**Background**

Fabricators of large steel structures cannot always bring the work to a fixed welding robot. They need a heavy-duty automated guided vehicle (AGV) that carries the arm along the hall, stands firm beside the work for hours, then moves on. An attendant is present at every set-up. The customer's own maintenance team looks after the vehicle.

**Goals**

- Carry 5 t on the arm's mounting face, 1.4 to 1.75 m above the floor.
- Travel laden at 20 m/min or more, also up a 2% ramp, and move sideways into a station.
- Run four hours on a charge at a mean of 1.8 kW.
- At a station, hold the arm level without power on a floor that falls up to 1% in any direction.
- Supply the arm with 2.5 kW at 230 V, and carry its stop and enable signals.
- Stop for people standing or walking in its path. It must not travel while set up, nor let the arm work while ready to travel.

**Constraints**

- Arm base: eight M20 screws on a 320 mm circle, a 140 mm centring bore and two 16 mm dowels on the same circle.
- Guidance: magnetic floor tape, 30 to 50 mm wide.
- Travelling size: 4.4 x 2.4 m at most. Station floor: 6 m long, including set-up movements, and 3.6 m wide once set up.
- Floor: concrete with 15 mm dips, dust and weld spatter. Keep 20 mm clear under everything but the wheels on level floor.
- Empty mass: under 5 t, for the hall crane.
- A low barrier along the deck's edge takes a 500 N outward push.
- Volume: 20 a year. Cost: middle of the market.
- The maker has a general fabrication shop with machining, sheet work, welding, painting and assembly, and regular suppliers of castings, forgings, mouldings, gears, heat treatment and electrics.

---

**What the floor and the arm ask for**

I allow 4 t for the vehicle, so 9 t laden, or 88 kN. Rolling at 2% takes 1.8 kN, the 2% ramp another 1.8 kN, and a start at 0.2 m/s² 1.8 kN more. That is about 5.3 kN of pull. The harder case is standing still: 5 t sits more than 1.5 m up, and it must stay level with the power off.

**Moving sideways with nine tonnes**

Two fixed wheels driven at different speeds would steer along the tape but never go sideways. Roller wheels would, but their small rollers suit neither dips nor weld spatter. I choose two steered drive wheels on the centre line, 2,100 mm apart, and four bought twin-wheel swivel casters rated 4 t each. With one caster hanging over a dip, I estimate 3.3 t on the worst one, still to be tested.

Rigidly mounted drive wheels would lose their grip in a dip, so each unit is sprung with ±20 mm of travel. Four 31 N/mm springs, compressed from 300 to 215 mm, give 4 x 85 x 31 = 10.5 kN. With the unit's own weight, the wheel presses with about 13 kN. Two wheels then take 26 kN of the empty vehicle's 39 kN, so the casters stay down.

Each wheel must pull 2.7 kN, or 400 N m at its 150 mm radius. Swinging the casters round may need 580 N m by estimate. A 2 kW servo motor gives 6.4 N m x 45 x 51/18 x 0.87 = 710 N m, and 1,250 N m at peak. At 3,000 rpm the 127.5:1 reduction gives 22 m/min. In a 20 mm dip the springs lose 2.5 kN and the guides drag about 1.4 kN. That leaves 9 kN on the tyre, so it needs a friction of 0.3, or nearly 0.5 if the casters must swing round there. Dry concrete should give both.

The last gear pair, module 4 with 18 and 51 teeth, runs in a closed aluminium case with grease. The axle and gearbox seats lie in one 20 mm plate and are bored from one zero, so welding the fork does not set the mesh. The hub turns on two 30208 tapered roller bearings.

On level floor, scrubbing a standing tyre round needs at most about 13 kN x 0.8 x 50 mm = 520 N m. The steering motor gives 2.4 N m x 100 x 108/18 x 0.85 = 1,220 N m through a bought toothed slewing ring. Steering reaches ±95°, with solid stops at ±100°. The wheel's cables go down through the ring's middle, so they twist instead of being dragged round.

The sprung plate slides on four 60 mm posts of C45. At peak torque the tyre pulls 8.3 kN, 759 mm below the posts' shoulders. That bends each post with 8.3 x 759 / 4 = 1.58 kN m, or 75 MPa.

**Standing still for hours**

Resting on casters is out, because polyurethane creeps and swivels shift. Hydraulic legs are quick, but they need a pump and valves that hold for hours, and an attendant is there anyway. I use four hand-turned screw jacks.

Fixed at the body's corners, the jacks would stand only about 1.74 x 3.36 m apart. On arms 740 mm long, swung out and locked at 135°, they stand 2.79 x 4.40 m apart. The tipping lever sideways grows from 0.87 to 1.39 m. Stowed, the arms lie across the ends of the body.

The column stands 310 mm behind the middle, so each rear jack takes 14.0 kN of payload and 9.8 kN of vehicle. I size everything for 25 kN:

- **Screw:** Tr 64 x 12, with a lead angle of 3.8°, locks itself when greased, as a friction of 0.12 holds up to 7°. It takes about 55 N m at 10 kN, by the cross bar, and 140 N m at 25 kN, by a long wrench in its head.
- **Arm:** a welded box, 250 mm deep at the hinge. The holes for its working lock weaken it 90 mm from the hinge, where 25 x 0.65 = 16 kN m gives about 53 MPa.
- **Hinge:** the two bronze bushes have centres 190 mm apart, so each bears 18.5 / 0.19 = 97 kN, or 25 MPa. The 65 mm pin of 42CrMo4 is bent with about 185 MPa.

Cast arms would look tidier, but 80 a year would not repay patterns and machining fixtures. Cut plate, a turned sleeve and a hexagon nut weld up directly.

**One frame for both cases**

The deck is 12 mm plate over two box beams, with cross beams directly under the column's front and rear walls. On the jacks, payload and own weight bend the frame with about 74 kN m. Each beam with its half of the deck has a lower section modulus of about 1,550 cm³, so the stress is near 24 MPa. The depth is there for wheel units, battery and cable holes.

Most of the structure is S235. The arms' side plates and sleeves, the hinge lugs and bosses, and the wheel forks are S355. At 20 vehicles a year, laser-cut plate and sawn bar need no tooling. Faces that must agree are machined after welding: the arm's seat and bore, the seats on the steering fork, and the bushes' seats in the outriggers. The column is a 420 mm square box of 16 mm plate.

The barrier is 34 mm tube on 32 mm posts. A 500 N push at a gate rail's end puts 543 N on one post, 475 mm above its foot, and bends it with about 163 MPa. The posts are S355.

**Power, controls and people**

A 51.2 V, 200 Ah battery holds 10.2 kWh, and four hours at 1.8 kW take 7.2 kWh. A 3 kW inverter in a deck cabinet feeds the arm's socket. The drives sit on an aluminium plate behind a small door, the battery slides out behind a large one, and the controls come out as a drawer.

A laser scanner looks out at each end, and rubber safety edges guard the corners. Four sensors must see the jack feet stowed and raised before the wheels may turn. The arm is enabled only when none is seen.

**Building and serving it**

The frame is welded on the upturned deck. The column, machined on its own, is welded on top, and the whole is tapped and painted. Scanners and floor sensors go on first. Each drive unit is built on the bench and bolted up from below with eight M16 screws. Casters, outriggers, the other electrics, skins and rails follow. Gear motors and steering encoders also come out on the vehicle. A worn tyre means trestles and taking out the axle.

**Check against the brief**

- **5 t payload:** missed as long as a slack foot is not provided for. Centred, and with all four jacks wound down evenly, the load puts 23.8 kN on a rear jack of 25 kN. A slack foot would overload its neighbours. Only about 0.1 m of sideways offset, or 0.5 t of extra vehicle mass, is left at full load, so a far-reaching arm must be lighter. With one foot slack, two diagonally opposite jacks share nearly the whole 88 kN, or 93 kN with that extra 0.5 t, and twist the frame. The outriggers and the whole frame must be worked out for 47 kN on each of the two. A load sensor at each jack must stop the arm if a foot goes slack or passes its limit.
- **Mounting height and pattern:** met. The seat is at 1,564 mm, within 1,400 to 1,750, with the given holes.
- **Speed and ramp:** met by calculation, 22 m/min against 20 and 710 N m against 400 to 580. Grip on dusty floors is to be tested; if the wheels slip, taller spring seats must press them harder.
- **Sideways travel:** met, the wheels steer 95° each way and need 90°. The scanners do not cover the sides, so it is done by radio with the attendant watching.
- **Four hours:** met, 7.2 of 10.2 kWh.
- **Levelling without power:** met on the slope alone. A 1% fall over the jacks' 5.2 m diagonal is 52 mm, and the feet reach 67 mm below floor level. On the full slope, a foot that stands in a 15 mm dip may need packing. Slope and dip together use up all 67 mm, so a steel pad, 250 mm square and 20 mm thick, must come with the vehicle. If the arm's shaking turns the screws back in tests, they need lock nuts.
- **Arm supply and signals:** met in rating, 3 kW for 2.5 kW, with a separate signal socket. The inverter's heat in its cabinet has to be worked out.
- **People and interlocks:** missed in sideways travel, where only the corner edges stop the vehicle; to be tested along the tape, once the laden stopping distance is worked out. The scan plane is 615 mm up: it meets a standing adult but passes over someone lying down. Scanners that cover all four sides, low enough to find that person, must replace these two; their view past the stowed arms has to be worked out. Travel and arm work do exclude each other: the wheels need all four feet seen, the arm none. The arm's enable shows only that no foot is seen stowed and raised, so the attendant must check that the jacks are out and loaded. A switch on each working lock must join the load sensors in that enable; how their cables pass the hinges of the swinging arms has to be worked out.
- **Travelling size:** met, 2.13 of 2.4 m over the safety edges and at most 4.0 of 4.4 m over the jack bars.
- **Station floor:** met, 5.3 of 6 m while the arms swing and 3.24 of 3.6 m wide once set up.
- **Dips and clearance:** met, 20 mm of travel for 15 mm dips. Gear cases and tape sensors clear the floor by 35 mm, against 20. Dust and spatter are kept from the last gears and the guides, but the slewing ring's open teeth still need a cover. The sensors may accept a foot only 21 mm up, so the attendant should wind it up to 38 mm. Fully up, at 93 mm, the screw's head comes within 5 mm of the scan plane.
- **Tape guidance:** to be tested, with a sensor at each end.
- **Empty mass:** about 4 t by estimate, to be weighed. The lifting shackles need a spreader frame, and only the empty vehicle may be lifted.
- **500 N barrier:** met where the rail runs, with 163 of S355's 355 MPa in the post and about 6.5 kN on each M8 foot bolt. The buyer must still say whether the openings, 0.57 m on the far side and 0.4 m at its rear corner, may stay.
- **Cost:** not costed; quotes and shop hours must be added up before release.

The skins' cut edges stay square under the paint, so they are where rust will start; they must be rounded before painting.

**Not yet in the model that follows**

- **Holding up its release:** outriggers and frame proved for 47 kN on each of two opposite jacks, load sensors and lock switches, all-round scanners, the steel pad, the cover for the slewing ring's teeth.

design.py (build123d, millimetres) builds the pieces and their assembly, and ends with product, the parts list, where each made piece names the folder of its shop programs. Its other words: bodies: what moves as one, the first standing still; joins: how the copies of a body hold; joints: a tree, each at 0 in the pose drawn; stops: copies that meet at the end of a range; couples: gears, screws, belts and cables; rolls: how it runs on the floor; springs: their two ends; cables: drawn only; order: each copy with the way it comes from, and how far; show: about six seconds of the product at work; along: threaded on before the wire is fixed; carries: the load of its use; yearly: how many are made in a year; spec: the ratings, loads, sizes and flows of such a product; drives: what moves each axis; tools: tool points with their payload; tolerances: datums, sizes and fits that matter, by piece. Part 1 of 5:

FILE: design.py
"""Heavy guided platform: welded steel body, arm pedestal, four screw-jack outriggers, two sprung steer-drive units."""

import functools
import math

from build123d import *


# Body. x runs across to the control side, y from the front to the rear. The body repeats at half a turn.
LENGTH, WIDTH, DECK_Z, DECK_T, CORNER_R = 3600, 2000, 845, 12, 110
BAND_T, BAND_H = 8, 35
SIDE, END, DECK_R = WIDTH / 2 - BAND_T, LENGTH / 2 - BAND_T, CORNER_R - BAND_T
UNDER, BAND_Z = DECK_Z - DECK_T, DECK_Z - BAND_H
PLATE_T, PAD_T = 10, 25
WEB_T, WEB_IN, WEB_OUT, WEB_LOW, BEAM_Z, FLANGE_T = 8, 400, 540, 300, 430, 16  # box beams
END_WAY, DRAWER_WAY, POWER_WAY = (1500, 740), (600, 775), (310, 780)  # cable holes in the beams, y and z
BEAM_WAYS = {"End": (END_WAY, (100, 90)), "Drawer": (DRAWER_WAY, (130, 60)), "Power": (POWER_WAY, (260, 64))}
WAY_R, LEAD_HOLE = 25, 20
CROSS_WAY, CROSS_WAY_Z = (340, 100), 610
BULKHEAD_Y, BULKHEAD_LOW, ARCH = 1590, 70, (370, 235, 294)
BULKHEAD_FACE = BULKHEAD_Y + PLATE_T
YOKE_T, YOKE_X, YOKE_TOP = 12, 957, 570
YOKE_EDGE = [(0, 352), (287, 352), (287, 225), (370, 135), (795, 135), (795, 80), (YOKE_X, 80), (YOKE_X, YOKE_TOP), (0, YOKE_TOP)]
YOKE_FACE = BULKHEAD_FACE + YOKE_T
RECESS_X, RECESS_TOP, SKIRT_Z, SKIRT_Y, FASCIA_T = 670, 680, 432, 1595, 4
GUSSET, CORNER_FLOOR_T = (46, 130, 6), 12
KNEE, KNEE_T = (135, 40, 220), 20  # depth at the top and at the toe, height
RIB_YS = (-1095, -54, 730)  # the first two are welded against a gauge as wide as the drawer with its slides
RIB_WAYS, RIB_WAY, BAY_FLOOR_Z, BAY_FLOOR_T = ((640, 730), (920, 570)), (110, 90), 345, 3
SPLASH_LIP, SPLASH_T, SPLASH_SCREW_XS, SPLASH_SCREW_DROP = 30, 2, (600, 930), 18  # floor of the power bay
SILL, SILL_T = 50, 8
TAB, TAB_HOLE = (40, 44), 12
SKIN_T, SKIN_Y, SKIN_LOW, SKIN_TOP, SKIN_RETURN = 3, 1628, 68, BAND_Z - 1, 32
SKIN_SCREW_YS, SKIN_SCREW_ZS = (-1432, -600, 600, 1432), (86, UNDER - TAB[1] + TAB_HOLE)
FASCIA_SCREW_XS, WRAP_SCREW_Y, SKIN_HOLE = (-720, 0, 720, 820), 1632, 10  # the welded frame is drilled and tapped through these holes
POCKET_Y, POCKET_W, POCKET_BACK, POCKET_LOW, POCKET_T = 1184, 148, 920, 695, 6
LIFT_PIN, LIFT_NOSE, SHACKLE_HANG = (982, 770), 32, 17.1
SHACKLE_JAW, SHACKLE_W = 32, 74
HATCH, HATCH_AT, HATCH_H, HATCH_T = (250, 610), (-730, 140), 26, 3

# Control side
WINDOW, WINDOW_R = (-1088, -62, 355, 682), 20
NICHE, NICHE_BACK, NICHE_T = (-1452, -1167, 440, 672), (965, 935), 2
NICHE_LEAN = math.degrees(math.atan2(NICHE_BACK[0] - NICHE_BACK[1], NICHE[3] - NICHE[2]))
SCREEN, SCREEN_BODY, SCREEN_SCREWS, SCREEN_DROP = (244, 196, 10), (196, 150, 35), (220, 172), 12
DOORS = {"Small": ((120, 528, 380, 682), 1, 527), "Large": ((745, 1457, 226, 641), -1, 440)}  # opening, hinge side, height of the lock
DOOR_GAP, PIVOT_D, PIVOT_L, PIVOT_IN, PIVOT_PIN, DOOR_SWING = 3, 20, 30, 17, 12, 105.1
LOCK, LOCK_IN, LOCK_RISE, KEY_DROP, LOCK_SCREWS, CAM_GRIP = (30, 134, 5), 60, 40, 72, (-45, 0), 2 * SKIN_T + 0.3
CAM_W, CAM_KNEE, CAM_RAMP = 20, 46, (10, 20)  # length and angle of the ramp that draws the door in
STOP_BUTTON_AT, PANEL_HOLE = (1485, 652), 22.5
EDGE, EDGE_Z, EDGE_X, EDGE_Y, EDGE_SCREWS = (246, 50, 68), 736, 672, 1415, 80
EDGE_LEAD = 50
SCANNER_Z, SCANNER_D, SCANNER_H, SCANNER_OUT, SCANNER_SCREWS = 615, 78, 66, 65, 25
BEACON_AT, BEACON_D, BEACON_PCD = (-1708, 481), 60, 76

# Pedestal, rails, cabinet
PEDESTAL_Y, COLUMN, COLUMN_T, COLUMN_H = 310, 420, 16, 665
PEDESTAL_BASE, ARM_FLANGE, FLANGE_CLIP = (630, 660), (590, 480, 30), 85
ARM_PCD, ARM_BORE, ARM_SEAT, ARM_DOWEL = 320, 140, (400, 1), 16  # the arm's bolt circle, pilot bore, faced seat and dowel holes
ARM_SOCKET_XS, ARM_SOCKET_Z, UNIT_HOLE, UNIT_SCREWS = (-70, 70), 1380, 40, 35  # supply and signals, in the column's rear wall
COLUMN_Z, FLANGE_Z = DECK_Z + PAD_T, DECK_Z + PAD_T + COLUMN_H
RAIL_D, POST_D, TUBE_T, RAIL_Z, CAP_H = 34, 32, 2.5, 1328, 4
RAIL_FOOT, RAIL_BOLTS = (76, 40, 8), 28
RAIL_X, RAIL_Y, END_POST, SIDE_POST, RAIL_OVER = 975, 1775, 785, 1677, 110
RAILS = [("Front rail", Pos(0, -RAIL_Y), (-END_POST, 0, END_POST)),
         ("Rear rail", Pos(0, RAIL_Y), (-435, END_POST)),
         ("Side rail", Pos(RAIL_X, 0) * Rot(0, 0, 90), (-SIDE_POST, -SIDE_POST / 3, SIDE_POST / 3, SIDE_POST)),
         ("Gate rail", Pos(-RAIL_X, 0) * Rot(0, 0, 90), (-SIDE_POST, -400)),
         ("Gate rail", Pos(-RAIL_X, 0) * Rot(0, 0, 90), (400, SIDE_POST))]
CABINET, CABINET_AT, CABINET_T, COVER_LIP = (500, 570, 205), (-690, 1385), 2, 22
CABINET_FOOT, CABINET_FEET, CABINET_BOLTS = (180, 130, 55, 5), 240, (205, 60)
CABINET_WAY, CABINET_WAY_D = (-795, 1290), 60
CABINET_CLAMP, CABINET_RIM, COVER_GAP, GASKET = (70, 170, 6), 22, 3.5, (15, 5)  # the gasket is squeezed by 30%
FAN, FAN_BODY, FAN_SCREWS, FAN_Y = (150, 150, 10), (122, 122, 60), (136, 136), 170
EXHAUST_X, EXHAUST_DEPTH = -60, 20  # outlet filter in the cabinet's floor
EARTH_STUD, DECK_EARTH, EARTH_LUG, EARTH_WASHER = (-115, -250), (-720, 1293), (18, 2.5, 1), (5.3, 10, 0.6)

# Outriggers
HINGE_X, HINGE_Y, ARM_L, STOW, WORK_ANGLE = 870, 1678, 740, {-1: 3.8, 1: 7.2}, 135
ARM_Z, ARM_H, ARM_W, ARM_T, ARM_KNEE, NUT_H, NUT_AF = 175, 250, 96, 10, 440, 122, 90
SLEEVE_D, NIPPLE_ANGLE, WELD_LAND = 102, 105, 3
BUSH_D, BUSH_L, BUSH_FLANGE, PIN_D, PIN_HEAD, KEEPER = 76, 60, (100, 4), 65, (80, 20), (85, 8)
PIN_PLAY, END_PLAY = 0.3, 0.5  # the bosses are welded on a mandrel, in line to 0.2
THRUST_T = SKIRT_Z - ARM_Z - ARM_H - BUSH_FLANGE[1] - END_PLAY  # the washer that bears the jack's load, picked to suit the welded gap
BOSS_D, BOSS_H, BOSS_SCREW, LUG = 105, 100, 64, (136, 60)
BOSS_ZS = (ARM_Z - BUSH_FLANGE[1] - BOSS_H, SKIRT_Z + CORNER_FLOOR_T)
PIN_L = BOSS_ZS[1] + BOSS_H - BOSS_ZS[0]
WEB_START, WEB_END = 34.1, ARM_L - 30.1
OPEN_STOP = (20, HINGE_Y - ARM_W / 2 - YOKE_FACE, 240)
EYE_R, EYE_Z, EYE_GAP, YOKE_EYE_T = 27, 275, 3, 20  # stow lock
PLUNGER_THREAD, PLUNGER_PITCH, PLUNGER_PIN, PLUNGER_STROKE = 20, 1.5, 10, 12
PLUNGER_WASHER, LOCK_HOLE = (21, 37, 3), PLUNGER_PIN + 2
WORK_LOCK_R, HAND_HOLE, HAND_HOLE_AT = 90, (100, 110), (115, 150)  # a second plunger, inside the arm, locks it at its working angle
JACK_D, JACK_LEAD, JACK_DEPTH, JACK_ROOT, JACK_PLAY = 64, 12, 6.5, 4.1, 0.4
JACK_THREAD, JACK_HEAD, JACK_BALL, JACK_NECK, JACK_TRAVEL = (18, 378), (50, 455), 22, 36, (-105, 55)  # heights over the ball's centre
JACK_SOCKET, JACK_PILOT = (19.2, 12), (19.5, 14)  # takes a 19 mm hexagon bit and a long wrench, to level the laden vehicle
NUT_CHAMFER = 30
BAR_D, BAR_L, BAR_Z, BAR_SHIFT, KNOB_D = 25, 337, 418, 20, 44
FOOT_Z, FOOT_D, FOOT_RIM, FOOT_H, FOOT_TOP, FOOT_BALL = 38, 230, 18, 76, 76, 62
BALL_Z, BALL_FLAT = FOOT_Z + FOOT_BALL, 20.5
FOOT_BEARING, CUP_TOP, CUP_LOW = (30, 47, 11), -10, -27  # 51106 thrust ball bearing under the ball's cup

# Running gear
UNIT_Y, WHEEL_D, TYRE_W, RIM_D = 1050, 300, 100, 260
AXLE_Z, AXLE_D, AXLE_HEAD, FORK_IN, FORK_T, FORK_W = WHEEL_D / 2, 40, (56, 10, 46), 120, 20, 244  # head: diameter, height, across its flats
MODULE, BACKLASH, PINION_Z, GEAR_Z, RING_Z = 4, 0.2, 18, 51, 108
PINION_W, GEAR_W, FEEDBACK_W, FEEDBACK_HUB = 44, 40, 10, (30, 10)
GUARD, GUARD_T = (124, 100, 42), 4
DRIVE_R, STEER_R = MODULE * (PINION_Z + GEAR_Z) / 2, MODULE * (PINION_Z + RING_Z) / 2
DRIVE_Z = AXLE_Z + DRIVE_R
HUB_HALF, HUB_SPIGOT, GEAR_SEAT, GEAR_PCD = 112, 110, 76, 145
BEARING, CONE_W, CUP_W, SEAL = (40, 80, 19.75), 18, 16, (50, 80, 8)  # 30208 tapered roller bearing, 50 x 80 x 8 lip seal
BEARING_AT, SEAL_AT = 80, 103
CONE_AT = BEARING_AT + BEARING[2] - CONE_W
CASE_T, CASE_DEPTH, CASE_LOW, CASE_KNEE, CASE_TOP, CASE_R = 65, 51, -115, 90, (70, 215), 22  # closed case of the final drive; heights over the axle
CASE_BORE, CASE_LOBE, CASE_RECESS, CASE_SEAL, CASE_MOUTH = 218, 88, (60, 60), (170, 200, 12), 190  # 170 x 200 x 12 lip seal
CASE_SCREWS = [(s * x, y) for s in (-1, 1) for x, y in ((100, -93), (105, 75), (82, 150))]
CASE_DOWELS, CASE_DOWEL, CASE_PLUGS = [(-108, -65), (108, -65)], (8, 30, 12), [(0, -98), (-98, 0)]  # dowel: diameter, length, length in the case; drain and filler
CASE_SLOT, CASE_DOWEL_DEPTH = (10, 8.05), CASE_DOWEL[2] + 2  # length and width of the second dowel's slot, which points at the first dowel
SWIVEL_Z, SWIVEL_T, SWIVEL_R, SWIVEL_BORE = 418, 25, 185, 130
RING_BORE, RING_RACE, RING_PILOT, RING_STEP = 230, 330, 410, 3  # each ring is centred by a step in its faced seat
RING_IN_PCD, RING_OUT_PCD, RING_BOLTS, RING_IN_H, RING_OUT_H, RING_GAP = 275, 380, 8, 52, 62, 6
RING_LOW = SWIVEL_Z + SWIVEL_T - RING_STEP
# Suspension. The bushes of a sleeve lie 260 apart and 584 over the floor: at a friction of 0.12 they drag with 0.54 of the wheel's pull,
# 2.6 kN at rated and 4.5 kN at peak torque, against a wheel load of 13 kN. At peak torque a post is bent with 75 MPa.
SPRUNG, SPRUNG_Z, SPRUNG_BORE, GUIDE_AT, TRAVEL = (710, 610, 55), RING_LOW + RING_GAP + RING_OUT_H - RING_STEP, 320, (300, 250), 20
GUIDE_D, GUIDE_PLAY, GUIDE_COLLAR, GUIDE_FILLET, GUIDE_SPIGOT, STOP_WASHER = 60, 0.2, (78, 10), 4, (40, 8), (78, 8)
GUIDE_SLEEVE, SLEEVE_WAIST, SLEEVE_SPIGOT, SLEEVE_COLLAR = (77, 310), 62, (82, 19), (95, 12)
GUIDE_BUSH, WIPER, WIPER_SEAT, SLEEVE_NUT = (60, 65, 30), (60, 68, 7), 10, (80, 105, 15)  # ISO 3547 wrapped bush, rod wiper, M80 x 2 lock nut
WHEEL_BAY, WHEEL_PAD, LEDGE, PAD_BOLT_YS, POST_HOLE, SPOT_DEPTH = 350, (780, 670), (60, 40), (-310, -150, 150, 310), 22, 1
WHEEL_PAD_Z, LEDGE_X = UNDER - LEDGE[1] - PAD_T, WEB_IN - LEDGE[0] / 2
POST_Z, GUIDE_L = WHEEL_PAD_Z + SPOT_DEPTH, GUIDE_COLLAR[1] + GUIDE_SLEEVE[1] + 2 * TRAVEL
GUIDE_SLEEVE_Z = POST_Z - GUIDE_L + TRAVEL
SPRING_D, SPRING_WIRE, SPRING_COILS, SPRING_FREE, SEAT_H, SEAT_LIP = 107, 12, 8, 300, 8, (82, 6)  # 31 N/mm, 2.6 kN as fitted
SPRING_Z = SPRUNG_Z + PAD_T + SLEEVE_NUT[2] + SEAT_H
SPRING_L = WHEEL_PAD_Z - SPRING_Z
# Planetary gearboxes with square flanges: frame, length, pilot, bolt circle, screws, height of the shaft's shoulder
TRACTION_BOX, STEER_BOX, BOX_FLANGE, SHAFT_COLLAR = (140, 150, 130, 165, 10, 22), (115, 140, 110, 130, 8, 26), 12, 48
SHAFT_D, KEY, SPLINE = 32, (10, 3.3), (36, 40, 18)  # steering: key DIN 6885 10 x 8; traction: spline DIN 5480 40 x 2 x 18
TRACTION_MOTOR, STEER_MOTOR = (130, 150, 45, 30), (80, 120, 40, 30)  # frame, lengths of stator, brake and encoder
TRACTION_RATIO, STEER_RATIO, STEER_RANGE, STEER_STOP, END_WASHER = 45, 100, 95, 100, (44, 4)
STRIKER, STRIKER_R, STRIKER_ANGLE, STOP_HEAD = (25, 40, 57), 310, 65, 24
ENCODER_PILOT, ENCODER_PCD, ENCODER_SHAFT = 36, 48, (10, 30, 1)  # clamping flange 58; shaft: diameter, its end over the mounting face, depth of its flat
HOLDER_D, HOLDER_BORE, HOLDER_FLANGE, HOLDER_WALL, HOLDER_PCD = 84, 62, (116, 8), 5, 100
ENCODER_Z = SWIVEL_Z + SWIVEL_T - HOLDER_WALL
FEEDBACK_Z = ENCODER_Z + ENCODER_SHAFT[1] + 1 - FEEDBACK_W - FEEDBACK_HUB[1]
# Laden, on a floor that lets one caster hang, the most loaded bears 3.3 t.
CASTER_AT, CASTER_PLATE, CASTER_BOLTS, CASTER_D, CASTER_TRAIL, CASTER_PAD_X = (710, 1345), (300, 200, 12), (260, 160), 250, 90, 960
CROSS_YS = sorted([s * UNIT_Y + d for s in (-1, 1) for d in (-WHEEL_BAY, WHEEL_BAY)] + [PEDESTAL_Y + s * (COLUMN - COLUMN_T) / 2 for s in (-1, 1)])
TAPE_Y, TAPE_SENSOR, TAPE_BAR, TAPE_SCREW_Z, TAG_X = 1520, (180, 40, 35), (860, 110, 95, 3), 150, 200
FOOT_SENSOR_AT, FOOT_SENSOR = (180, 95), (18, 12, 50)  # each looks past the jack screw at the cone of a stowed, raised foot: diameter, length before and behind its shoulder

# Control drawer
DRAWER_Y, DRAWER_FACE, DRAWER_Z, DRAWER, DRAWER_T = (RIB_YS[0] + RIB_YS[1]) / 2, 893, 408, (344, 993, 260), 2
DRAWER_SIDE_T, LID_LIP, SLIDE, SLIDE_Z, SLIDE_SCREWS, SLIDE_TRAVEL, DRAWER_TRAVEL = 4, 45, (350, 54, 19), 470, 130, 100, 250  # travels of the middle and the inner rail
DRAWER_X = DRAWER_FACE - DRAWER[0] / 2
BUTTON_Z, BUTTON_YS, METER_Y, HANDLE_AT, HANDLE_L = 549, [-807 + 97.5 * k for k in range(7)], -912, (-560, 464), 128
BOARD, BOARD_AT, STANDOFF_H = (100, 140, 1.6), (740, -330), 10
BOARD_HOLES = [(x, y) for x in (-45, 45) for y in (-60, 0, 60)]
BOARD_PLUGS = [(-28, 58), (-42, 28), (-42, -28), (42, 28), (42, -28), (-28, -61)]  # safe supply, two of inputs, brakes, signals, supply

# Electrics. Flanged housings: width, height, depth, then the place of their middle and their turn.
POWER_PLATE, POWER_AT, POWER_SCREWS = (690, 400, 6), (POWER_WAY[0], 540), (136, 370)
DRIVE_ROW, FUSE_ROW = 37, -115  # a straight driver reaches every unit's screws through the small door
POWER_GEAR = {"Traction drive": ((130, 170, 70), [(-175, DRIVE_ROW, 0), (185, DRIVE_ROW, 0)]), "Steering drive": ((100, 150, 50), [(-50, DRIVE_ROW, 0), (60, DRIVE_ROW, 0)]),
              "Distribution block": ((220, 60, 45), [(-170, FUSE_ROW, 0)]), "Contactor": ((70, 80, 70), [(2, FUSE_ROW, -90)]), "Fuse holder": ((60, 110, 40), [(132, FUSE_ROW, -90)])}
SWITCH_BRACKET, SWITCH_AT, SWITCH_SPOTS = (284, 300, 6), (822, 590, 530), [(91, 66), (91, -10)]  # isolator, charge socket
BRACKET_GEAR = {"Converter": ((110, 150, 45), [(-82, 40, 0)]), "Precharge resistor": ((30, 80, 25), [(-7, 60, 0)]), "Precharge relay": ((30, 80, 35), [(26, 60, 0)])}
DRAWER_GEAR = {"Terminal strip": ((60, 800, 45), (600, DRAWER_Y)), "Controller": ((100, 150, 75), (740, -860)),
               "Safety relay": ((110, 45, 90), (740, -660)), "Radio receiver": ((80, 110, 45), (740, -510))}
JUNCTION_BOX, JUNCTION_Z, INVERTER, INVERTER_AT, EAR = (260, 80, 45), END_WAY[1], (300, 380, 130), (0, 30), 8
BATTERY, BATTERY_AT, BATTERY_SCREWS, BATTERY_LUG, BATTERY_GUIDE = (360, 620, 300), (730, 1100), 250, (150, 18, 10), (20, 3, 370)
BATTERY_STRIP, STRIP_SCREW_XS, STRIP_SINK, BATTERY_STOP_X = (400, 50, 6), (30, 170, 310), 14, 935  # the stop screws meet the pack's lugs 226 out
BATTERY_REAR, BATTERY_Z = BATTERY_AT[0] - BATTERY[0] / 2, WEB_LOW + PAD_T + BATTERY_STRIP[2]
BATTERY_BOLT_X = BATTERY[0] + 18

CLINCH_HOLE, BUSH_PRESS = 6.4, 0.1
THREAD_PITCH = {3: 0.5, 4: 0.7, 5: 0.8, 6: 1, 8: 1.25, 10: 1.5, 12: 1.75, 16: 2, 20: 2.5, 24: 3, 80: 2}
ON_FLOOR = (Align.CENTER, Align.CENTER, Align.MIN)
FROM_TOP = (Align.CENTER, Align.CENTER, Align.MAX)
HUNG = Plane(origin=(0, -UNDER, 0))  # heights over the floor, on a plate whose origin is its top edge
CUT = Mode.SUBTRACT
SIGNS = (-1, 1)


# ---- Sketches that several pieces share

def polar(radius, angle):
    return radius * math.cos(math.radians(angle)), radius * math.sin(math.radians(angle))


def circle_of(pcd, count, start=0):
    return [polar(pcd / 2, start + 360 * k / count) for k in range(count)]


def corners_of(w, h):
    return [(a * w / 2, b * h / 2) for a in SIGNS for b in SIGNS]


def outline(points):
    """The face inside a row of corners, looking up."""
    face = Face(Wire.make_polygon(points))
    return face if face.normal_at().Z > 0 else -face


def oblong(x0, x1, y0, y1):
    return outline([(x0, y0), (x1, y0), (x1, y1), (x0, y1)])


def hexagon(across):
    return Face(Wire.make_polygon([polar(across / math.sqrt(3), 60 * k) for k in range(6)]))


def both_sides(half):
    """A row of corners that starts and ends on the middle line, with its mirror image."""
    return half[1:-1] + [(-x, y) for x, y in half[-2:0:-1]]


def folded(points, thickness, radius):
    """The section of a strip whose inner face follows the points, turning left at each bend."""
    points = [Vector(p) for p in points]
    ways = [(b - a).normalized() for a, b in zip(points, points[1:])]
    edges, ends = [], []
    for out in (0, thickness):
        shift = [Vector(w.Y, -w.X) for w in ways]
        at = points[0] + shift[0] * out
        ends.append(at)
        for corner, a, b, na, nb in zip(points[1:], ways, ways[1:], shift, shift[1:]):
            centre = corner - a * radius * math.tan(math.radians(a.get_angle(b) / 2)) - na * radius
            arc = [centre + n * (radius + out) for n in (na, (na + nb).normalized(), nb)]
            edges += [Edge.make_line(at, arc[0]), Edge.make_three_point_arc(*arc)]
            at = arc[2]
        ends.append(points[-1] + shift[-1] * out)
        edges.append(Edge.make_line(at, ends[-1]))
    face = Face(Wire(edges + [Edge.make_line(ends[0], ends[2]), Edge.make_line(ends[1], ends[3])]))
    return face if face.normal_at().Z > 0 else -face


def channel(width, legs, thickness, radius=None):
    """A U of these outside sizes, standing on its back."""
    half = width / 2 - thickness
    return folded([(-half, legs), (-half, thickness), (half, thickness), (half, legs)], thickness, radius or thickness)


def section(profile):
    """Half the section of a round piece from (diameter, height) corners."""
    return Face(Wire.make_polygon([(d / 2, 0, z) for d, z in profile]))


def ring_profile(bore, outer, height, edge=0.5):
    return [(bore + 2 * edge, 0), (outer - 2 * edge, 0), (outer, edge), (outer, height - edge), (outer - 2 * edge, height),
            (bore + 2 * edge, height), (bore, height - edge), (bore, edge)]


def bush_profile(bore, seat, length, flange):
    """A flanged bush; the origin is under its flange."""
    outer, thick = flange
    return [(bore + 2, -thick), (outer, -thick), (outer, 0), (seat + BUSH_PRESS, 0), (seat + BUSH_PRESS, length - 2), (seat - 1, length), (bore + 2, length), (bore, length - 1), (bore, 1 - thick)]


def toothed(teeth, phase=0):
    """Involute spur teeth of 20 degrees with rounded roots."""
    pitch = MODULE * teeth / 2
    base, root, tip = pitch * math.cos(math.radians(20)), pitch - 1.25 * MODULE, pitch + MODULE

    def involute(radius):
        angle = math.acos(min(base / radius, 1))
        return math.tan(angle) - angle

    def half(radius):
        return math.degrees((math.pi * MODULE / 2 - BACKLASH) / (2 * pitch) + involute(pitch) - involute(radius))

    low = max(base, root + 0.4 * MODULE)
    radii = [low + (tip - low) * k / 4 for k in range(5)]
    foot = half(low) + math.degrees(0.22 * MODULE / root)
    edges = []
    for k in range(teeth):
        mid = 360 * (k + phase) / teeth
        for s in SIGNS:
            edges.append(Edge.make_spline([Vector(polar(r, mid + s * half(r))) for r in radii]))
            edges.append(Edge.make_three_point_arc(polar(low, mid + s * half(low)), polar(root + 0.2 * MODULE, mid + s * (0.7 * half(low) + 0.3 * foot)), polar(root, mid + s * foot)))
        edges.append(Edge.make_three_point_arc(*(polar(tip, mid + s * half(tip)) for s in (-1, 0, 1))))
        edges.append(Edge.make_three_point_arc(*(polar(root, mid + a) for a in (foot, 180 / teeth, 360 / teeth - foot))))
    face = Face(Wire(edges))
    return face if face.normal_at().Z > 0 else -face


def splined(less=0):
    """The bore of a splined hub, or with some clearance off it the shaft; the flanks are straight"""
    (root, tip, teeth), lean = SPLINE, 0.5
    flank = [(d / 2 - less, 1.1 + (tip / 2 - d / 2 + 0.85 * less) * lean) for d in (root, tip)]
    tooth = [(x, -y) for x, y in flank] + flank[::-1]
    return outline([Vector(corner).rotate(Axis.Z, 360 * k / teeth) for k in range(teeth) for corner in tooth])


def ear_spots(size, at=(0, 0)):
    """The two screws of a flanged unit; a third number in its place turns it."""
    x, y, turn = (*at, 0)[:3]
    return [(round(x + dx, 6), round(y + dy, 6)) for dx, dy in circle_of(size[1] + 2 * EAR, 2, turn - 90)]


def gear_spots(gear):
    return [spot for size, places in gear.values() for at in places for spot in ear_spots(size, at)]


def thread_grooves(floor_d, mouth_d, floor_w, start, turns):
    """The turns of a right-hand trapezoidal groove of 30 degrees."""
    mouth_w = floor_w + abs(mouth_d - floor_d) * math.tan(math.radians(15))
    groove = section([(floor_d, -floor_w / 2), (mouth_d, -mouth_w / 2), (mouth_d, mouth_w / 2), (floor_d, floor_w / 2)])
    turn = Solid.sweep(groove, Wire([Edge.make_helix(JACK_LEAD, JACK_LEAD, floor_d / 2)]), is_frenet=True)
    return [turn.moved(Location((0, 0, start + JACK_LEAD * k))) for k in range(turns)]


def pan(length, width, height, thickness):
    """A folded tray, standing on its back."""
    corner = 2 * thickness + 1  # the slits at its corners are welded shut
    with BuildPart() as tray:
        extrude(Plane.XZ * channel(length, height, thickness), amount=width / 2 - corner, both=True)
        extrude(Plane.YZ * channel(width, height, thickness), amount=length / 2 - corner, both=True)
    return tray.part


# ---- Frame

def rail_feet():
    return [place * Pos(at, 0, DECK_Z) for _, place, posts in RAILS for at in posts]


def rail_bolts():
    return [foot * Pos(s * RAIL_BOLTS, 0, RAIL_FOOT[2]) for foot in rail_feet() for s in SIGNS]


def make_deck():
    with BuildPart() as deck:
        with BuildSketch():
            RectangleRounded(2 * SIDE, 2 * END, DECK_R)
            with Locations(HATCH_AT):
                Rectangle(HATCH[0] - 2 * HATCH_T, HATCH[1] - 2 * HATCH_T, mode=CUT)
            with Locations((0, PEDESTAL_Y)):
                Circle(ARM_BORE / 2, mode=CUT)
            with Locations(CABINET_WAY):
                Circle(CABINET_WAY_D / 2, mode=CUT)
            with Locations(DECK_EARTH):
                Circle(2.5, mode=CUT)
            with GridLocations(2 * HINGE_X, 2 * HINGE_Y, 2, 2):
                Circle(10, mode=CUT)  # key holes over the hinge pins
            with Locations([(bolt.position.X, bolt.position.Y) for bolt in rail_bolts()]):
                Circle(4, mode=CUT)
        extrude(amount=DECK_T)
    return deck.part


def make_end_band():
    reach = END - POCKET_Y + POCKET_W / 2
    with BuildPart() as band:
        extrude(folded([(-SIDE, reach), (-SIDE, 0), (SIDE, 0), (SIDE, reach)], BAND_T, DECK_R), amount=BAND_H)
        with Locations((0, reach - POCKET_W / 2, 0)):
            Box(WIDTH, POCKET_W, BAND_H - DECK_T, align=ON_FLOOR, mode=CUT)
    return band.part


def make_side_band():
    with BuildPart() as band:
        Box(BAND_T, 2 * POCKET_Y - POCKET_W, BAND_H, align=ON_FLOOR)
    return band.part


def beam_web(low):
    with BuildPart() as web:
        with BuildSketch(HUNG):
            add(oblong(-BULKHEAD_Y, BULKHEAD_Y, low, UNDER))
            for (y, z), size in BEAM_WAYS.values():
                with Locations((-y, z), (y, z)):
                    RectangleRounded(*size, WAY_R, mode=CUT)
            if low == WEB_LOW:
                with Locations(POWER_AT):
                    with Locations(corners_of(*POWER_SCREWS)):
                        Circle(4, mode=CUT)
        extrude(amount=WEB_T)
    return web.part


def make_inner_web():
    return beam_web(BEAM_Z)


def make_outer_web():
    return beam_web(WEB_LOW)


def make_beam_flange():
    with BuildPart() as flange:
        Box(WEB_OUT - WEB_IN, 2 * BULKHEAD_Y, FLANGE_T, align=(Align.MAX, Align.CENTER, Align.MAX))
    return flange.part


def make_cross_beam():
    with BuildPart() as beam:
        with BuildSketch(HUNG):
            add(oblong(-WEB_IN, WEB_IN, BEAM_Z, UNDER))
            with Locations((0, CROSS_WAY_Z)):
                RectangleRounded(*CROSS_WAY, WAY_R, mode=CUT)
        extrude(amount=PLATE_T)
    return beam.part


LEDGE_L = 2 * WHEEL_BAY - PLATE_T - 1


def make_wheel_ledge():
    """A pair is welded in while it is bolted to a gauge; the shims that level the wheel pad under it are left off"""
    with BuildPart() as ledge:
        Box(LEDGE[0], LEDGE_L, LEDGE[1], align=ON_FLOOR)
        with Locations([(0, y) for y in PAD_BOLT_YS]):
            Hole(8)
    return ledge.part


def rib(drawer):
    toe, sill_top = SKIN_LOW + SILL_T, SKIN_LOW + SILL
    with BuildPart() as plate:
        with BuildSketch(HUNG.shift_origin((-WEB_OUT, -UNDER, 0))):
            add(outline([(WEB_OUT, UNDER), (WEB_OUT, WEB_LOW - 20), (SIDE - 2 * SILL, toe), (SIDE - SILL_T, toe), (SIDE - SILL_T, sill_top), (SIDE, sill_top), (SIDE, UNDER)]))
            with Locations(RIB_WAYS[not drawer]):
                RectangleRounded(*RIB_WAY, WAY_R, mode=CUT)
            with Locations([(x, WEB_LOW - SPLASH_SCREW_DROP) for x in SPLASH_SCREW_XS]):
                Circle(3, mode=CUT)
            if drawer:
                with Locations([(DRAWER_X + s * SLIDE_SCREWS, SLIDE_Z) for s in SIGNS]):
                    Circle(3.5, mode=CUT)
        extrude(amount=PLATE_T)
    return plate.part


def make_drawer_rib():
    return rib(True)


def make_rib():
    return rib(False)


def make_sill():
    with BuildPart() as sill:
        section_ = outline([(0, 0), (SILL, 0), (SILL, SILL_T), (SILL_T, SILL_T), (SILL_T, SILL), (0, SILL)])
        extrude(Plane.YZ * section_, amount=BULKHEAD_Y, both=True)
        with Locations(Plane.XZ):
            with Locations([(y, SKIN_SCREW_ZS[0] - SKIN_LOW) for y in SKIN_SCREW_YS]):
                Hole(4, SILL_T)
    return sill.part


STRIP_YS = [BATTERY_AT[1] + s * BATTERY_SCREWS for s in SIGNS]
BATTERY_BOLTS, STRIP_SCREWS = ([(BATTERY_REAR + x, y) for y in STRIP_YS for x in xs] for xs in ([BATTERY_BOLT_X], STRIP_SCREW_XS))
BATTERY_STOPS = [(BATTERY_STOP_X, BATTERY_AT[1] + s * (BATTERY[1] + BATTERY_LUG[1] + 2) / 2) for s in SIGNS]


def caster_pad(reach, battery):
    """From the bulkhead to the nearest rib; the origin is over the caster."""
    x, y = CASTER_AT
    with BuildPart() as pad:
        with BuildSketch():
            add(oblong(WEB_OUT - x, CASTER_PAD_X - x, *reach))
            with Locations(corners_of(*CASTER_BOLTS)):
                Circle(8, mode=CUT)
            if battery:
                with Locations((-x, -y)):
                    for places, d in ((BATTERY_BOLTS, 10), (STRIP_SCREWS, 6), (BATTERY_STOPS, 12)):
                        with Locations(places):
                            Circle(d / 2, mode=CUT)
        extrude(amount=PAD_T)
    return pad.part


def make_short_caster_pad():
    return caster_pad((CASTER_AT[1] - BULKHEAD_Y, CASTER_AT[1] + RIB_YS[0] - PLATE_T / 2), False)


def make_long_caster_pad():
    return caster_pad((RIB_YS[2] + PLATE_T / 2 - CASTER_AT[1], BULKHEAD_Y - CASTER_AT[1]), True)


BEACON_WAY = (750, 510)
TAPE_SCREW_X = TAPE_BAR[0] / 2 - 22


def make_bulkhead():
    wide, narrow, high = ARCH
    with BuildPart() as bulkhead:
        with BuildSketch(HUNG):
            add(outline(both_sides([(0, high), (narrow, high), (wide, BULKHEAD_LOW), (SIDE, BULKHEAD_LOW), (SIDE, UNDER), (0, UNDER)])))
            with Locations(BEACON_WAY, *[(s * (EDGE_X - EDGE_LEAD), EDGE_Z) for s in SIGNS], (0, SCANNER_Z)):
                Circle(LEAD_HOLE / 2, mode=CUT)
            with Locations([(s * SCANNER_SCREWS, SCANNER_Z) for s in SIGNS]):
                Circle(3.5, mode=CUT)
            with Locations([(s * TAPE_SCREW_X, TAPE_SCREW_Z) for s in SIGNS]):
                Circle(3, mode=CUT)
            with Locations([(0, JUNCTION_Z + s * (JUNCTION_BOX[1] / 2 + EAR)) for s in SIGNS]):
                Circle(2.5, mode=CUT)
        extrude(amount=PLATE_T)
    return bulkhead.part


def make_yoke():
    with BuildPart() as yoke:
        with BuildSketch(Plane(origin=(0, -YOKE_TOP, 0))):
            add(outline(both_sides(YOKE_EDGE)))
            with Locations(BEACON_WAY):
                Circle(LEAD_HOLE / 2, mode=CUT)
        extrude(amount=YOKE_T)
    return yoke.part


def cheek(beacon):
    """The side wall of an end recess; x runs back from the deck's edge."""
    depth, step = END - BULKHEAD_FACE, END - YOKE_FACE
    with BuildPart() as wall:
        with BuildSketch(HUNG):
            add(outline([(0, SKIRT_Z), (step, SKIRT_Z), (step, YOKE_TOP), (depth, YOKE_TOP), (depth, UNDER), (0, UNDER)]))
            if beacon:
                with Locations((END + BEACON_AT[0], BEACON_AT[1])):
                    Circle(10, mode=CUT)
                    with Locations(circle_of(BEACON_PCD, 3, 90)):
                        Circle(2, mode=CUT)
        extrude(amount=PLATE_T)
    return wall.part


def make_cheek():
    return cheek(False)


def make_beacon_cheek():
    return cheek(True)


def make_yoke_gusset():
    with BuildPart() as gusset:
        Box(*GUSSET, align=(Align.MAX, Align.MAX, Align.MIN))
    return gusset.part


def make_hinge_knee():
    """Takes the pull of a lower hinge lug into the caster pad."""
    top, toe, height = KNEE
    with BuildPart() as knee:
        extrude(outline([(0, 0), (0, -height), (toe, -height), (top, 0)]), amount=KNEE_T)
    return knee.part


def make_corner_floor():
    """Closes a corner skirt; the origin is on the hinge."""
    with BuildPart() as floor:
        with BuildSketch() as plan:
            add(oblong(RECESS_X + PLATE_T - HINGE_X, SIDE - 1 - HINGE_X, HINGE_Y - END + 1, HINGE_Y - YOKE_FACE))
            fillet(plan.vertices().group_by(Axis.X)[-1].sort_by(Axis.Y)[0], DECK_R - 1)
            Circle(PIN_D / 2 + 0.5, mode=CUT)
            with Locations(polar(WORK_LOCK_R, 180 + WORK_ANGLE)):
                Circle(LOCK_HOLE / 2, mode=CUT)
        extrude(amount=CORNER_FLOOR_T)
    return floor.part


BOSS_PROFILE = ring_profile(PIN_D, BOSS_D, BOSS_H, 1)


def make_hinge_boss():
    with BuildPart() as boss:
        revolve(section(BOSS_PROFILE))
        with Locations(Plane.XZ.offset(BOSS_D / 2)):
            with Locations((0, BOSS_SCREW)):
                Hole(6, BOSS_D / 2)
    return boss.part


def make_hinge_lug():
    back = HINGE_Y - YOKE_FACE
    with BuildPart() as lug:
        with BuildSketch():
            add(outline(both_sides([(0, 10), (LUG[0] / 2 - 8, 10), (LUG[0] / 2, back), (0, back)])))
            Circle(BOSS_D / 2, mode=CUT)
        extrude(amount=LUG[1])
    return lug.part


def make_open_stop():
    with BuildPart() as stop:
        Box(*OPEN_STOP, align=(Align.CENTER, Align.MAX, Align.MIN))
    return stop.part


def make_skin_tab():
    with BuildPart() as tab:
        with BuildSketch():
            with Locations((0, -TAB_HOLE)):
                Rectangle(*TAB, align=(Align.CENTER, Align.MIN))
            Circle(4, mode=CUT)
        extrude(amount=PLATE_T)
    return tab.part


def make_lifting_pocket():
    depth, half = SIDE - POCKET_BACK, POCKET_W / 2
    with BuildPart() as pocket:
        extrude(folded([(depth, half), (0, half), (0, -half), (depth, -half)], POCKET_T, 8), amount=UNDER - POCKET_LOW)
        with Locations((depth, -half, LIFT_PIN[1] - POCKET_LOW)):
            Box(56, 4 * POCKET_T, 36, mode=CUT)  # the shackle's pin goes in here
    return pocket.part


def make_pocket_floor():
    with BuildPart() as floor:
        Box(SIDE - POCKET_BACK + POCKET_T, POCKET_W + 2 * POCKET_T, POCKET_T, align=(Align.MAX, Align.CENTER, Align.MAX))
    return floor.part


def make_lifting_lug():
    """The origin is on the shackle's pin."""
    back, top = POCKET_BACK - LIFT_PIN[0], UNDER - LIFT_PIN[1]
    with BuildPart() as lug:
        with BuildSketch():
            with BuildLine():
                nose = CenterArc((0, 0), LIFT_NOSE, -70, 115)
                Polyline(nose @ 1, (polar(LIFT_NOSE, 45)[0] * 2 - top, top), (back, top), (back, -55), nose @ 0)
            make_face()
            Circle(11.5, mode=CUT)
        extrude(amount=PAD_T, dir=(0, 0, 1))
    return lug.part


def make_pocket_rib():
    with BuildPart() as plate:
        Box(POCKET_BACK - POCKET_T - WEB_OUT, UNDER - POCKET_LOW - 10, PLATE_T, align=(Align.MIN, Align.MAX, Align.MIN))
    return plate.part


def make_bay_floor():
    with BuildPart() as floor:
        Box(SIDE - WEB_OUT, RIB_YS[1] - RIB_YS[0] - PLATE_T, BAY_FLOOR_T, align=(Align.MIN, Align.CENTER, Align.MIN))
    return floor.part


SPLASH_L = RIB_YS[2] - RIB_YS[1] - PLATE_T - 0.4


def make_splash_floor():
    """Closes the power bay from below; it lies on its back."""
    with BuildPart() as floor:
        extrude(Plane.YZ * channel(SPLASH_L, SPLASH_LIP, SPLASH_T), amount=SIDE - WEB_OUT - 1)
        with Locations(Plane.XZ):
            with Locations([(x - WEB_OUT, SPLASH_SCREW_DROP) for x in SPLASH_SCREW_XS]):
                Hole(3.5)
    return floor.part


def make_battery_strip():
    """The pack slides on two of these."""
    with BuildPart() as strip:
        Box(*BATTERY_STRIP, align=(Align.MIN, Align.CENTER, Align.MIN))
        with Locations([(x, 0, BATTERY_STRIP[2]) for x in STRIP_SCREW_XS]):
            CounterSinkHole(3.3, STRIP_SINK / 2, counter_sink_angle=90)
        with Locations((BATTERY_BOLT_X, 0)):
            Hole(5.5)
    return strip.part


def make_battery_guide():
    """Stands on one leg; the other holds the pack's lug down."""
    leg, wall, length = BATTERY_GUIDE
    with BuildPart() as guide:
        extrude(Plane.YZ * outline([(0, 0), (leg, 0), (leg, wall), (wall, wall), (wall, leg), (0, leg)]), amount=length / 2, both=True)
    return guide.part


def make_scanner_bracket():
    with BuildPart() as bracket:
        extrude(Plane.XZ * channel(96, 30, 3), amount=42, both=True)
        Hole(8)
        with Locations([(s * SCANNER_SCREWS, 0) for s in SIGNS]):
            Hole(3.3)
    return bracket.part


def make_switch_bracket():
    """Stands on a rib beside the small door, and carries the isolator, the charge socket and the small units."""
    length, height, t = SWITCH_BRACKET
    with BuildPart() as bracket:
        extrude(Plane.YZ.rotated((180, 0, 0)) * channel(height, RIB_YS[2] - PLATE_T / 2 - SWITCH_AT[1], t), amount=length / 2, both=True)
        with Locations(SWITCH_SPOTS):
            Hole(UNIT_HOLE / 2, t)
            with Locations([(s * UNIT_SCREWS, 0) for s in SIGNS]):
                Hole(2.5, t)
        with Locations(gear_spots(BRACKET_GEAR)):
            Hole(2.5, t)
    return bracket.part


def make_tape_bar():
    length, depth, height, t = TAPE_BAR
    with BuildPart() as bar:
        extrude(Plane.YZ * folded([(t, height), (t, t), (depth, t)], t, t), amount=length / 2, both=True)
        with Locations((0, 0, 42)):
            Box(length - 90, 4 * t, height, align=ON_FLOOR, mode=CUT)
        with Locations(Plane.XZ):
            with Locations([(s * TAPE_SCREW_X, TAPE_SCREW_Z - BULKHEAD_LOW) for s in SIGNS]):
                Hole(3.3, t)
            with Locations([(s * FOOT_SENSOR_AT[0], FOOT_SENSOR_AT[1] - BULKHEAD_LOW) for s in SIGNS]):
                Hole(FOOT_SENSOR[0] / 2 + 0.25, t)
        with Locations((0, BULKHEAD_Y - TAPE_Y)):
            with Locations((0, 0), (TAG_X, 0)):
                Hole(8)
            with Locations((-70, 0), (70, 0), (TAG_X - 28, 0), (TAG_X + 28, 0)):
                Hole(2.75)
    return bar.part


# ---- Skins and doors

def make_fascia():
    """Wraps an end; the origin is under the middle of the deck's edge."""
    wrap, screw_z = END - SKIRT_Y, SKIN_SCREW_ZS[1] - SKIRT_Z
    with BuildPart() as fascia:
        extrude(folded([(-SIDE, wrap), (-SIDE, 0), (SIDE, 0), (SIDE, wrap)], FASCIA_T, DECK_R), amount=SKIN_TOP - SKIRT_Z)
        Box(2 * RECESS_X, 4 * FASCIA_T, RECESS_TOP - SKIRT_Z, align=ON_FLOOR, mode=CUT)
        with Locations(Plane.XZ):
            with Locations([(x, screw_z) for x in FASCIA_SCREW_XS]):
                Hole(SKIN_HOLE / 2, FASCIA_T)
            with Locations([(s * (EDGE_X + k * EDGE_SCREWS), EDGE_Z - SKIRT_Z) for s in SIGNS for k in SIGNS]):
                Hole(2.75, FASCIA_T)
            with Locations([(s * (EDGE_X - EDGE_LEAD), EDGE_Z - SKIRT_Z) for s in SIGNS]):
                Hole(6, FASCIA_T)
        with Locations(Plane.YZ):
            with Locations((END - WRAP_SCREW_Y, screw_z)):
                Hole(SKIN_HOLE / 2)
    return fascia.part

def side_skin(controls):
    """x runs along the vehicle, z outward."""
    ends = SKIN_Y - SKIN_T
    with BuildPart() as skin:
        returns = folded([(ends, -SKIN_RETURN), (ends, 0), (-ends, 0), (-ends, -SKIN_RETURN)], SKIN_T, SKIN_T)
        extrude(Plane.XZ.offset(UNDER - SKIRT_Z + 2) * returns, amount=SKIRT_Z - 2 - SKIN_LOW)
        with BuildSketch(HUNG):
            add(oblong(1 - SKIRT_Y, SKIRT_Y - 1, SKIN_LOW, SKIN_TOP))
        extrude(amount=SKIN_T)
        with BuildSketch(HUNG):
            for s in SIGNS:
                add(oblong(s * POCKET_Y - POCKET_W / 2, s * POCKET_Y + POCKET_W / 2, POCKET_LOW, UNDER))
                with Locations((s * STOP_BUTTON_AT[0], STOP_BUTTON_AT[1])):
                    Circle(PANEL_HOLE / 2)
                with Locations([(s * EDGE_Y + k * EDGE_SCREWS, EDGE_Z) for k in SIGNS]):
                    Circle(2.75)
                with Locations((s * (EDGE_Y + EDGE_LEAD), EDGE_Z)):
                    Circle(6)
            with Locations([(y, z) for y in SKIN_SCREW_YS for z in SKIN_SCREW_ZS]):
                Circle(SKIN_HOLE / 2)
            if controls:
                with Locations(((WINDOW[0] + WINDOW[1]) / 2, (WINDOW[2] + WINDOW[3]) / 2)):
                    RectangleRounded(WINDOW[1] - WINDOW[0], WINDOW[3] - WINDOW[2], WINDOW_R)
                for opening in (NICHE, *(door[0] for door in DOORS.values())):
                    add(oblong(*opening))
        extrude(amount=SKIN_T, mode=CUT)
    return skin.part


def make_control_skin():
    return side_skin(True)


def make_far_skin():
    return side_skin(False)


def door(name):
    """The origin is behind the lock."""
    (y0, y1, z0, z1), hinge, lock_z = DOORS[name]
    lock_y = (y0 + LOCK_IN) if hinge > 0 else (y1 - LOCK_IN)
    with BuildPart() as leaf:
        with BuildSketch():
            with Locations(((y0 + y1) / 2 - lock_y, (z0 + z1) / 2 - lock_z)):
                RectangleRounded(y1 - y0 - 2 * DOOR_GAP, z1 - z0 - 2 * DOOR_GAP, 2)
            with Locations((0, LOCK_RISE)):
                Circle(PANEL_HOLE / 2, mode=CUT)
            with Locations([(0, y) for y in LOCK_SCREWS]):
                Circle(2.25, mode=CUT)
        extrude(amount=SKIN_T)
    return leaf.part


def make_small_door():
    return door("Small")


def make_large_door():
    return door("Large")


PIVOT_PROFILE = [(0, -PIVOT_L), (PIVOT_D, -PIVOT_L), (PIVOT_D, 0), (PIVOT_PIN - 0.3, 0), (PIVOT_PIN - 0.3, 9.5), (PIVOT_PIN - 1.3, 10), (0, 10)]


def make_door_pivot():
    with BuildPart() as pivot:
        revolve(section(PIVOT_PROFILE))
    return pivot.part


def make_pivot_bracket():
    """Also stiffens the edge of the door's opening."""
    with BuildPart() as bracket:
        with BuildSketch():
            add(oblong(-14, PIVOT_D / 2, -16, 146))
            Circle(PIVOT_PIN / 2, mode=CUT)
        extrude(amount=PLATE_T / 2, both=True)
    return bracket.part


def make_door_stop():
    with BuildPart() as stop:
        extrude(Plane.YZ.rotated((180, 0, 0)) * channel(112, 28, SKIN_T), amount=18, both=True)
    return stop.part


def make_lock_cam():
    """Its tip is bent away from the door, and draws in one that stands 5 ajar."""
    run, rise = polar(*CAM_RAMP)
    tip = Location((CAM_KNEE + run, 0, -rise), (0, CAM_RAMP[1], 0))
    with BuildPart() as cam:
        extrude(Plane.XZ * folded([(CAM_KNEE + run, -rise), (CAM_KNEE, 0), (0, 0)], SKIN_T, SKIN_T), amount=CAM_W / 2, both=True)
        with Locations(Rot(0, 0, 90), tip * Rot(0, 0, -90)):
            Cylinder(CAM_W / 2, SKIN_T, arc_size=180, align=None)
        Box(7.2, 7.2, SKIN_T, align=ON_FLOOR, mode=CUT)
    return cam.part


def niche_points():
    return [(0, NICHE[3] - NICHE[2]), (NICHE_BACK[1] - SIDE, NICHE[3] - NICHE[2]), (NICHE_BACK[0] - SIDE, 0), (0, 0)]


NICHE_FACE = Plane(origin=(sum(NICHE_BACK) / 2 - SIDE, 0, (NICHE[3] - NICHE[2]) / 2), x_dir=(0, 1, 0),
                   z_dir=(polar(1, NICHE_LEAN)[0], 0, polar(1, NICHE_LEAN)[1])).location * Pos(0, -SCREEN_DROP)


def make_screen_niche():
    with BuildPart() as niche:
        extrude(Plane.XZ * folded(niche_points(), NICHE_T, NICHE_T), amount=(NICHE[1] - NICHE[0]) / 2, both=True)
        with Locations(NICHE_FACE):
            Box(SCREEN_BODY[0] + 2, SCREEN_BODY[1] + 2, 4 * NICHE_T, mode=CUT)
            with Locations(corners_of(*SCREEN_SCREWS)):
                Hole(2.25, 2 * NICHE_T)
    return niche.part


def make_niche_cheek():
    with BuildPart() as wall:
        extrude(outline([(x - 3 * (x < 0), y + (NICHE_T if y else -NICHE_T)) for x, y in niche_points()]), amount=NICHE_T)
    return wall.part


HATCH_SCREW_Z = 12


def make_hatch_coaming():
    """The origin is on the lid's screw."""
    with BuildPart() as coaming:
        with BuildSketch():
            add(oblong(2 * HATCH_T - HATCH[0] / 2 + 4, HATCH[0] / 2 - 2 * HATCH_T - 4, 2 - HATCH_SCREW_Z - DECK_T, 10))
            Circle(4, mode=CUT)
        extrude(amount=-PLATE_T)
    return coaming.part


def make_hatch_lid():
    """Lies on its back."""
    with BuildPart() as lid:
        add(pan(*HATCH, HATCH_H, HATCH_T))
        with Locations(Plane.XZ):
            with Locations((0, HATCH_H - HATCH_SCREW_Z + 2)):
                Hole(4.3)
    return lid.part


# ---- Pedestal, rails, cabinet

def make_pedestal_base():
    with BuildPart() as base:
        with BuildSketch():
            RectangleRounded(*PEDESTAL_BASE, 10)
            Circle(ARM_BORE / 2, mode=CUT)
        extrude(amount=PAD_T)
    return base.part


def column_wall(width):
    with BuildPart() as wall:
        Box(width, COLUMN_H, COLUMN_T, align=(Align.CENTER, Align.MIN, Align.MIN))
    return wall.part


def make_column_side():
    return column_wall(COLUMN)


def make_column_face():
    return column_wall(COLUMN - 2 * COLUMN_T)


def make_column_back():
    with BuildPart() as wall:
        add(make_column_face())
        with Locations([(x, ARM_SOCKET_Z - COLUMN_Z) for x in ARM_SOCKET_XS]):
            Hole(UNIT_HOLE / 2)
            with Locations([(s * UNIT_SCREWS, 0) for s in SIGNS]):
                Hole(2.5)
    return wall.part


FIXTURE_D, FLANGE_FIXTURE = 6.6, corners_of(510, 200)  # holes that hold a plate on the mill
ARM_DOWELS = [(s * ARM_PCD / 2, 0) for s in SIGNS]


def make_arm_flange():
    """The bore centres the arm, and two dowels of its base clock it."""
    with BuildPart() as flange:
        with BuildSketch() as plan:
            Rectangle(*ARM_FLANGE[:2])
            chamfer(plan.vertices(), FLANGE_CLIP)
            Circle(ARM_BORE / 2, mode=CUT)
            with Locations(circle_of(ARM_PCD, 8, 22.5)):
                Circle(10, mode=CUT)
            with Locations(ARM_DOWELS):
                Circle(ARM_DOWEL / 2, mode=CUT)
            with Locations(FLANGE_FIXTURE):
                Circle(FIXTURE_D / 2, mode=CUT)
        extrude(amount=ARM_FLANGE[2])
        with Locations((0, 0, ARM_FLANGE[2])):
            Hole(ARM_SEAT[0] / 2, ARM_SEAT[1])
    return flange.part


def rail_length(name):
    posts = next(posts for rail, _, posts in RAILS if rail == name)
    return posts[-1] - posts[0] + 2 * RAIL_OVER


def rail_tube(name):
    with BuildPart() as tube:
        with BuildSketch(Plane.YZ):
            Circle(RAIL_D / 2)
            Circle(RAIL_D / 2 - TUBE_T, mode=CUT)
        extrude(amount=rail_length(name))
    return tube.part


def make_front_rail():
    return rail_tube("Front rail")


def make_rear_rail():
    return rail_tube("Rear rail")


def make_side_rail():
    return rail_tube("Side rail")


def make_gate_rail():
    return rail_tube("Gate rail")


POST_H, POST_HORN = RAIL_Z - DECK_Z - RAIL_FOOT[2], 8


def make_rail_post():
    with BuildPart() as post:
        Cylinder(POST_D / 2, POST_H - POST_HORN, align=ON_FLOOR)
        Hole(POST_D / 2 - TUBE_T)
        with Locations(Plane.YZ):
            with Locations((0, POST_H)):
                Hole(RAIL_D / 2)  # coped for the rail
    return post.part


def make_rail_foot():
    with BuildPart() as foot:
        with BuildSketch():
            RectangleRounded(*RAIL_FOOT[:2], 4)
            with Locations((-RAIL_BOLTS, 0), (0, 0), (RAIL_BOLTS, 0)):
                Circle(4.5, mode=CUT)  # the middle hole vents the post
        extrude(amount=RAIL_FOOT[2])
    return foot.part


CAP_PROFILE = [(0, -6), (RAIL_D - 2 * TUBE_T - 1.4, -6), (RAIL_D - 2 * TUBE_T - 0.4, -5.5), (RAIL_D - 2 * TUBE_T - 0.4, 0), (RAIL_D, 0), (RAIL_D, 1.5), (RAIL_D - 6, CAP_H), (0, CAP_H)]


def make_rail_cap():
    with BuildPart() as cap:
        revolve(section(CAP_PROFILE))
    return cap.part


def make_cabinet_foot():
    length, height, legs, t = CABINET_FOOT
    with BuildPart() as foot:
        extrude(Plane.YZ * channel(height, legs, t), amount=length / 2, both=True)
        with Locations(Plane.XZ.offset(-height / 2)):
            with Locations([(s * CABINET_BOLTS[1], CABINET_FEET - CABINET_BOLTS[0]) for s in SIGNS]):
                Hole(4.5, t)
    return foot.part


def make_cabinet_clamp():
    with BuildPart() as clamp:
        with BuildSketch():
            RectangleRounded(*CABINET_CLAMP[:2], 5)
            with Locations([(0, s * CABINET_BOLTS[1]) for s in SIGNS]):
                Circle(4.5, mode=CUT)
        extrude(amount=CABINET_CLAMP[2])
    return clamp.part


CABINET_MID, COVER_SCREW, COVER_FACE = CABINET_FOOT[0] / 2 + 4, (200, CABINET[2] - 9), CABINET[2] + COVER_GAP + CABINET_T
CABINET_INSIDE = (CABINET[0] - 2 * CABINET_T, CABINET[1] - 2 * CABINET_T)
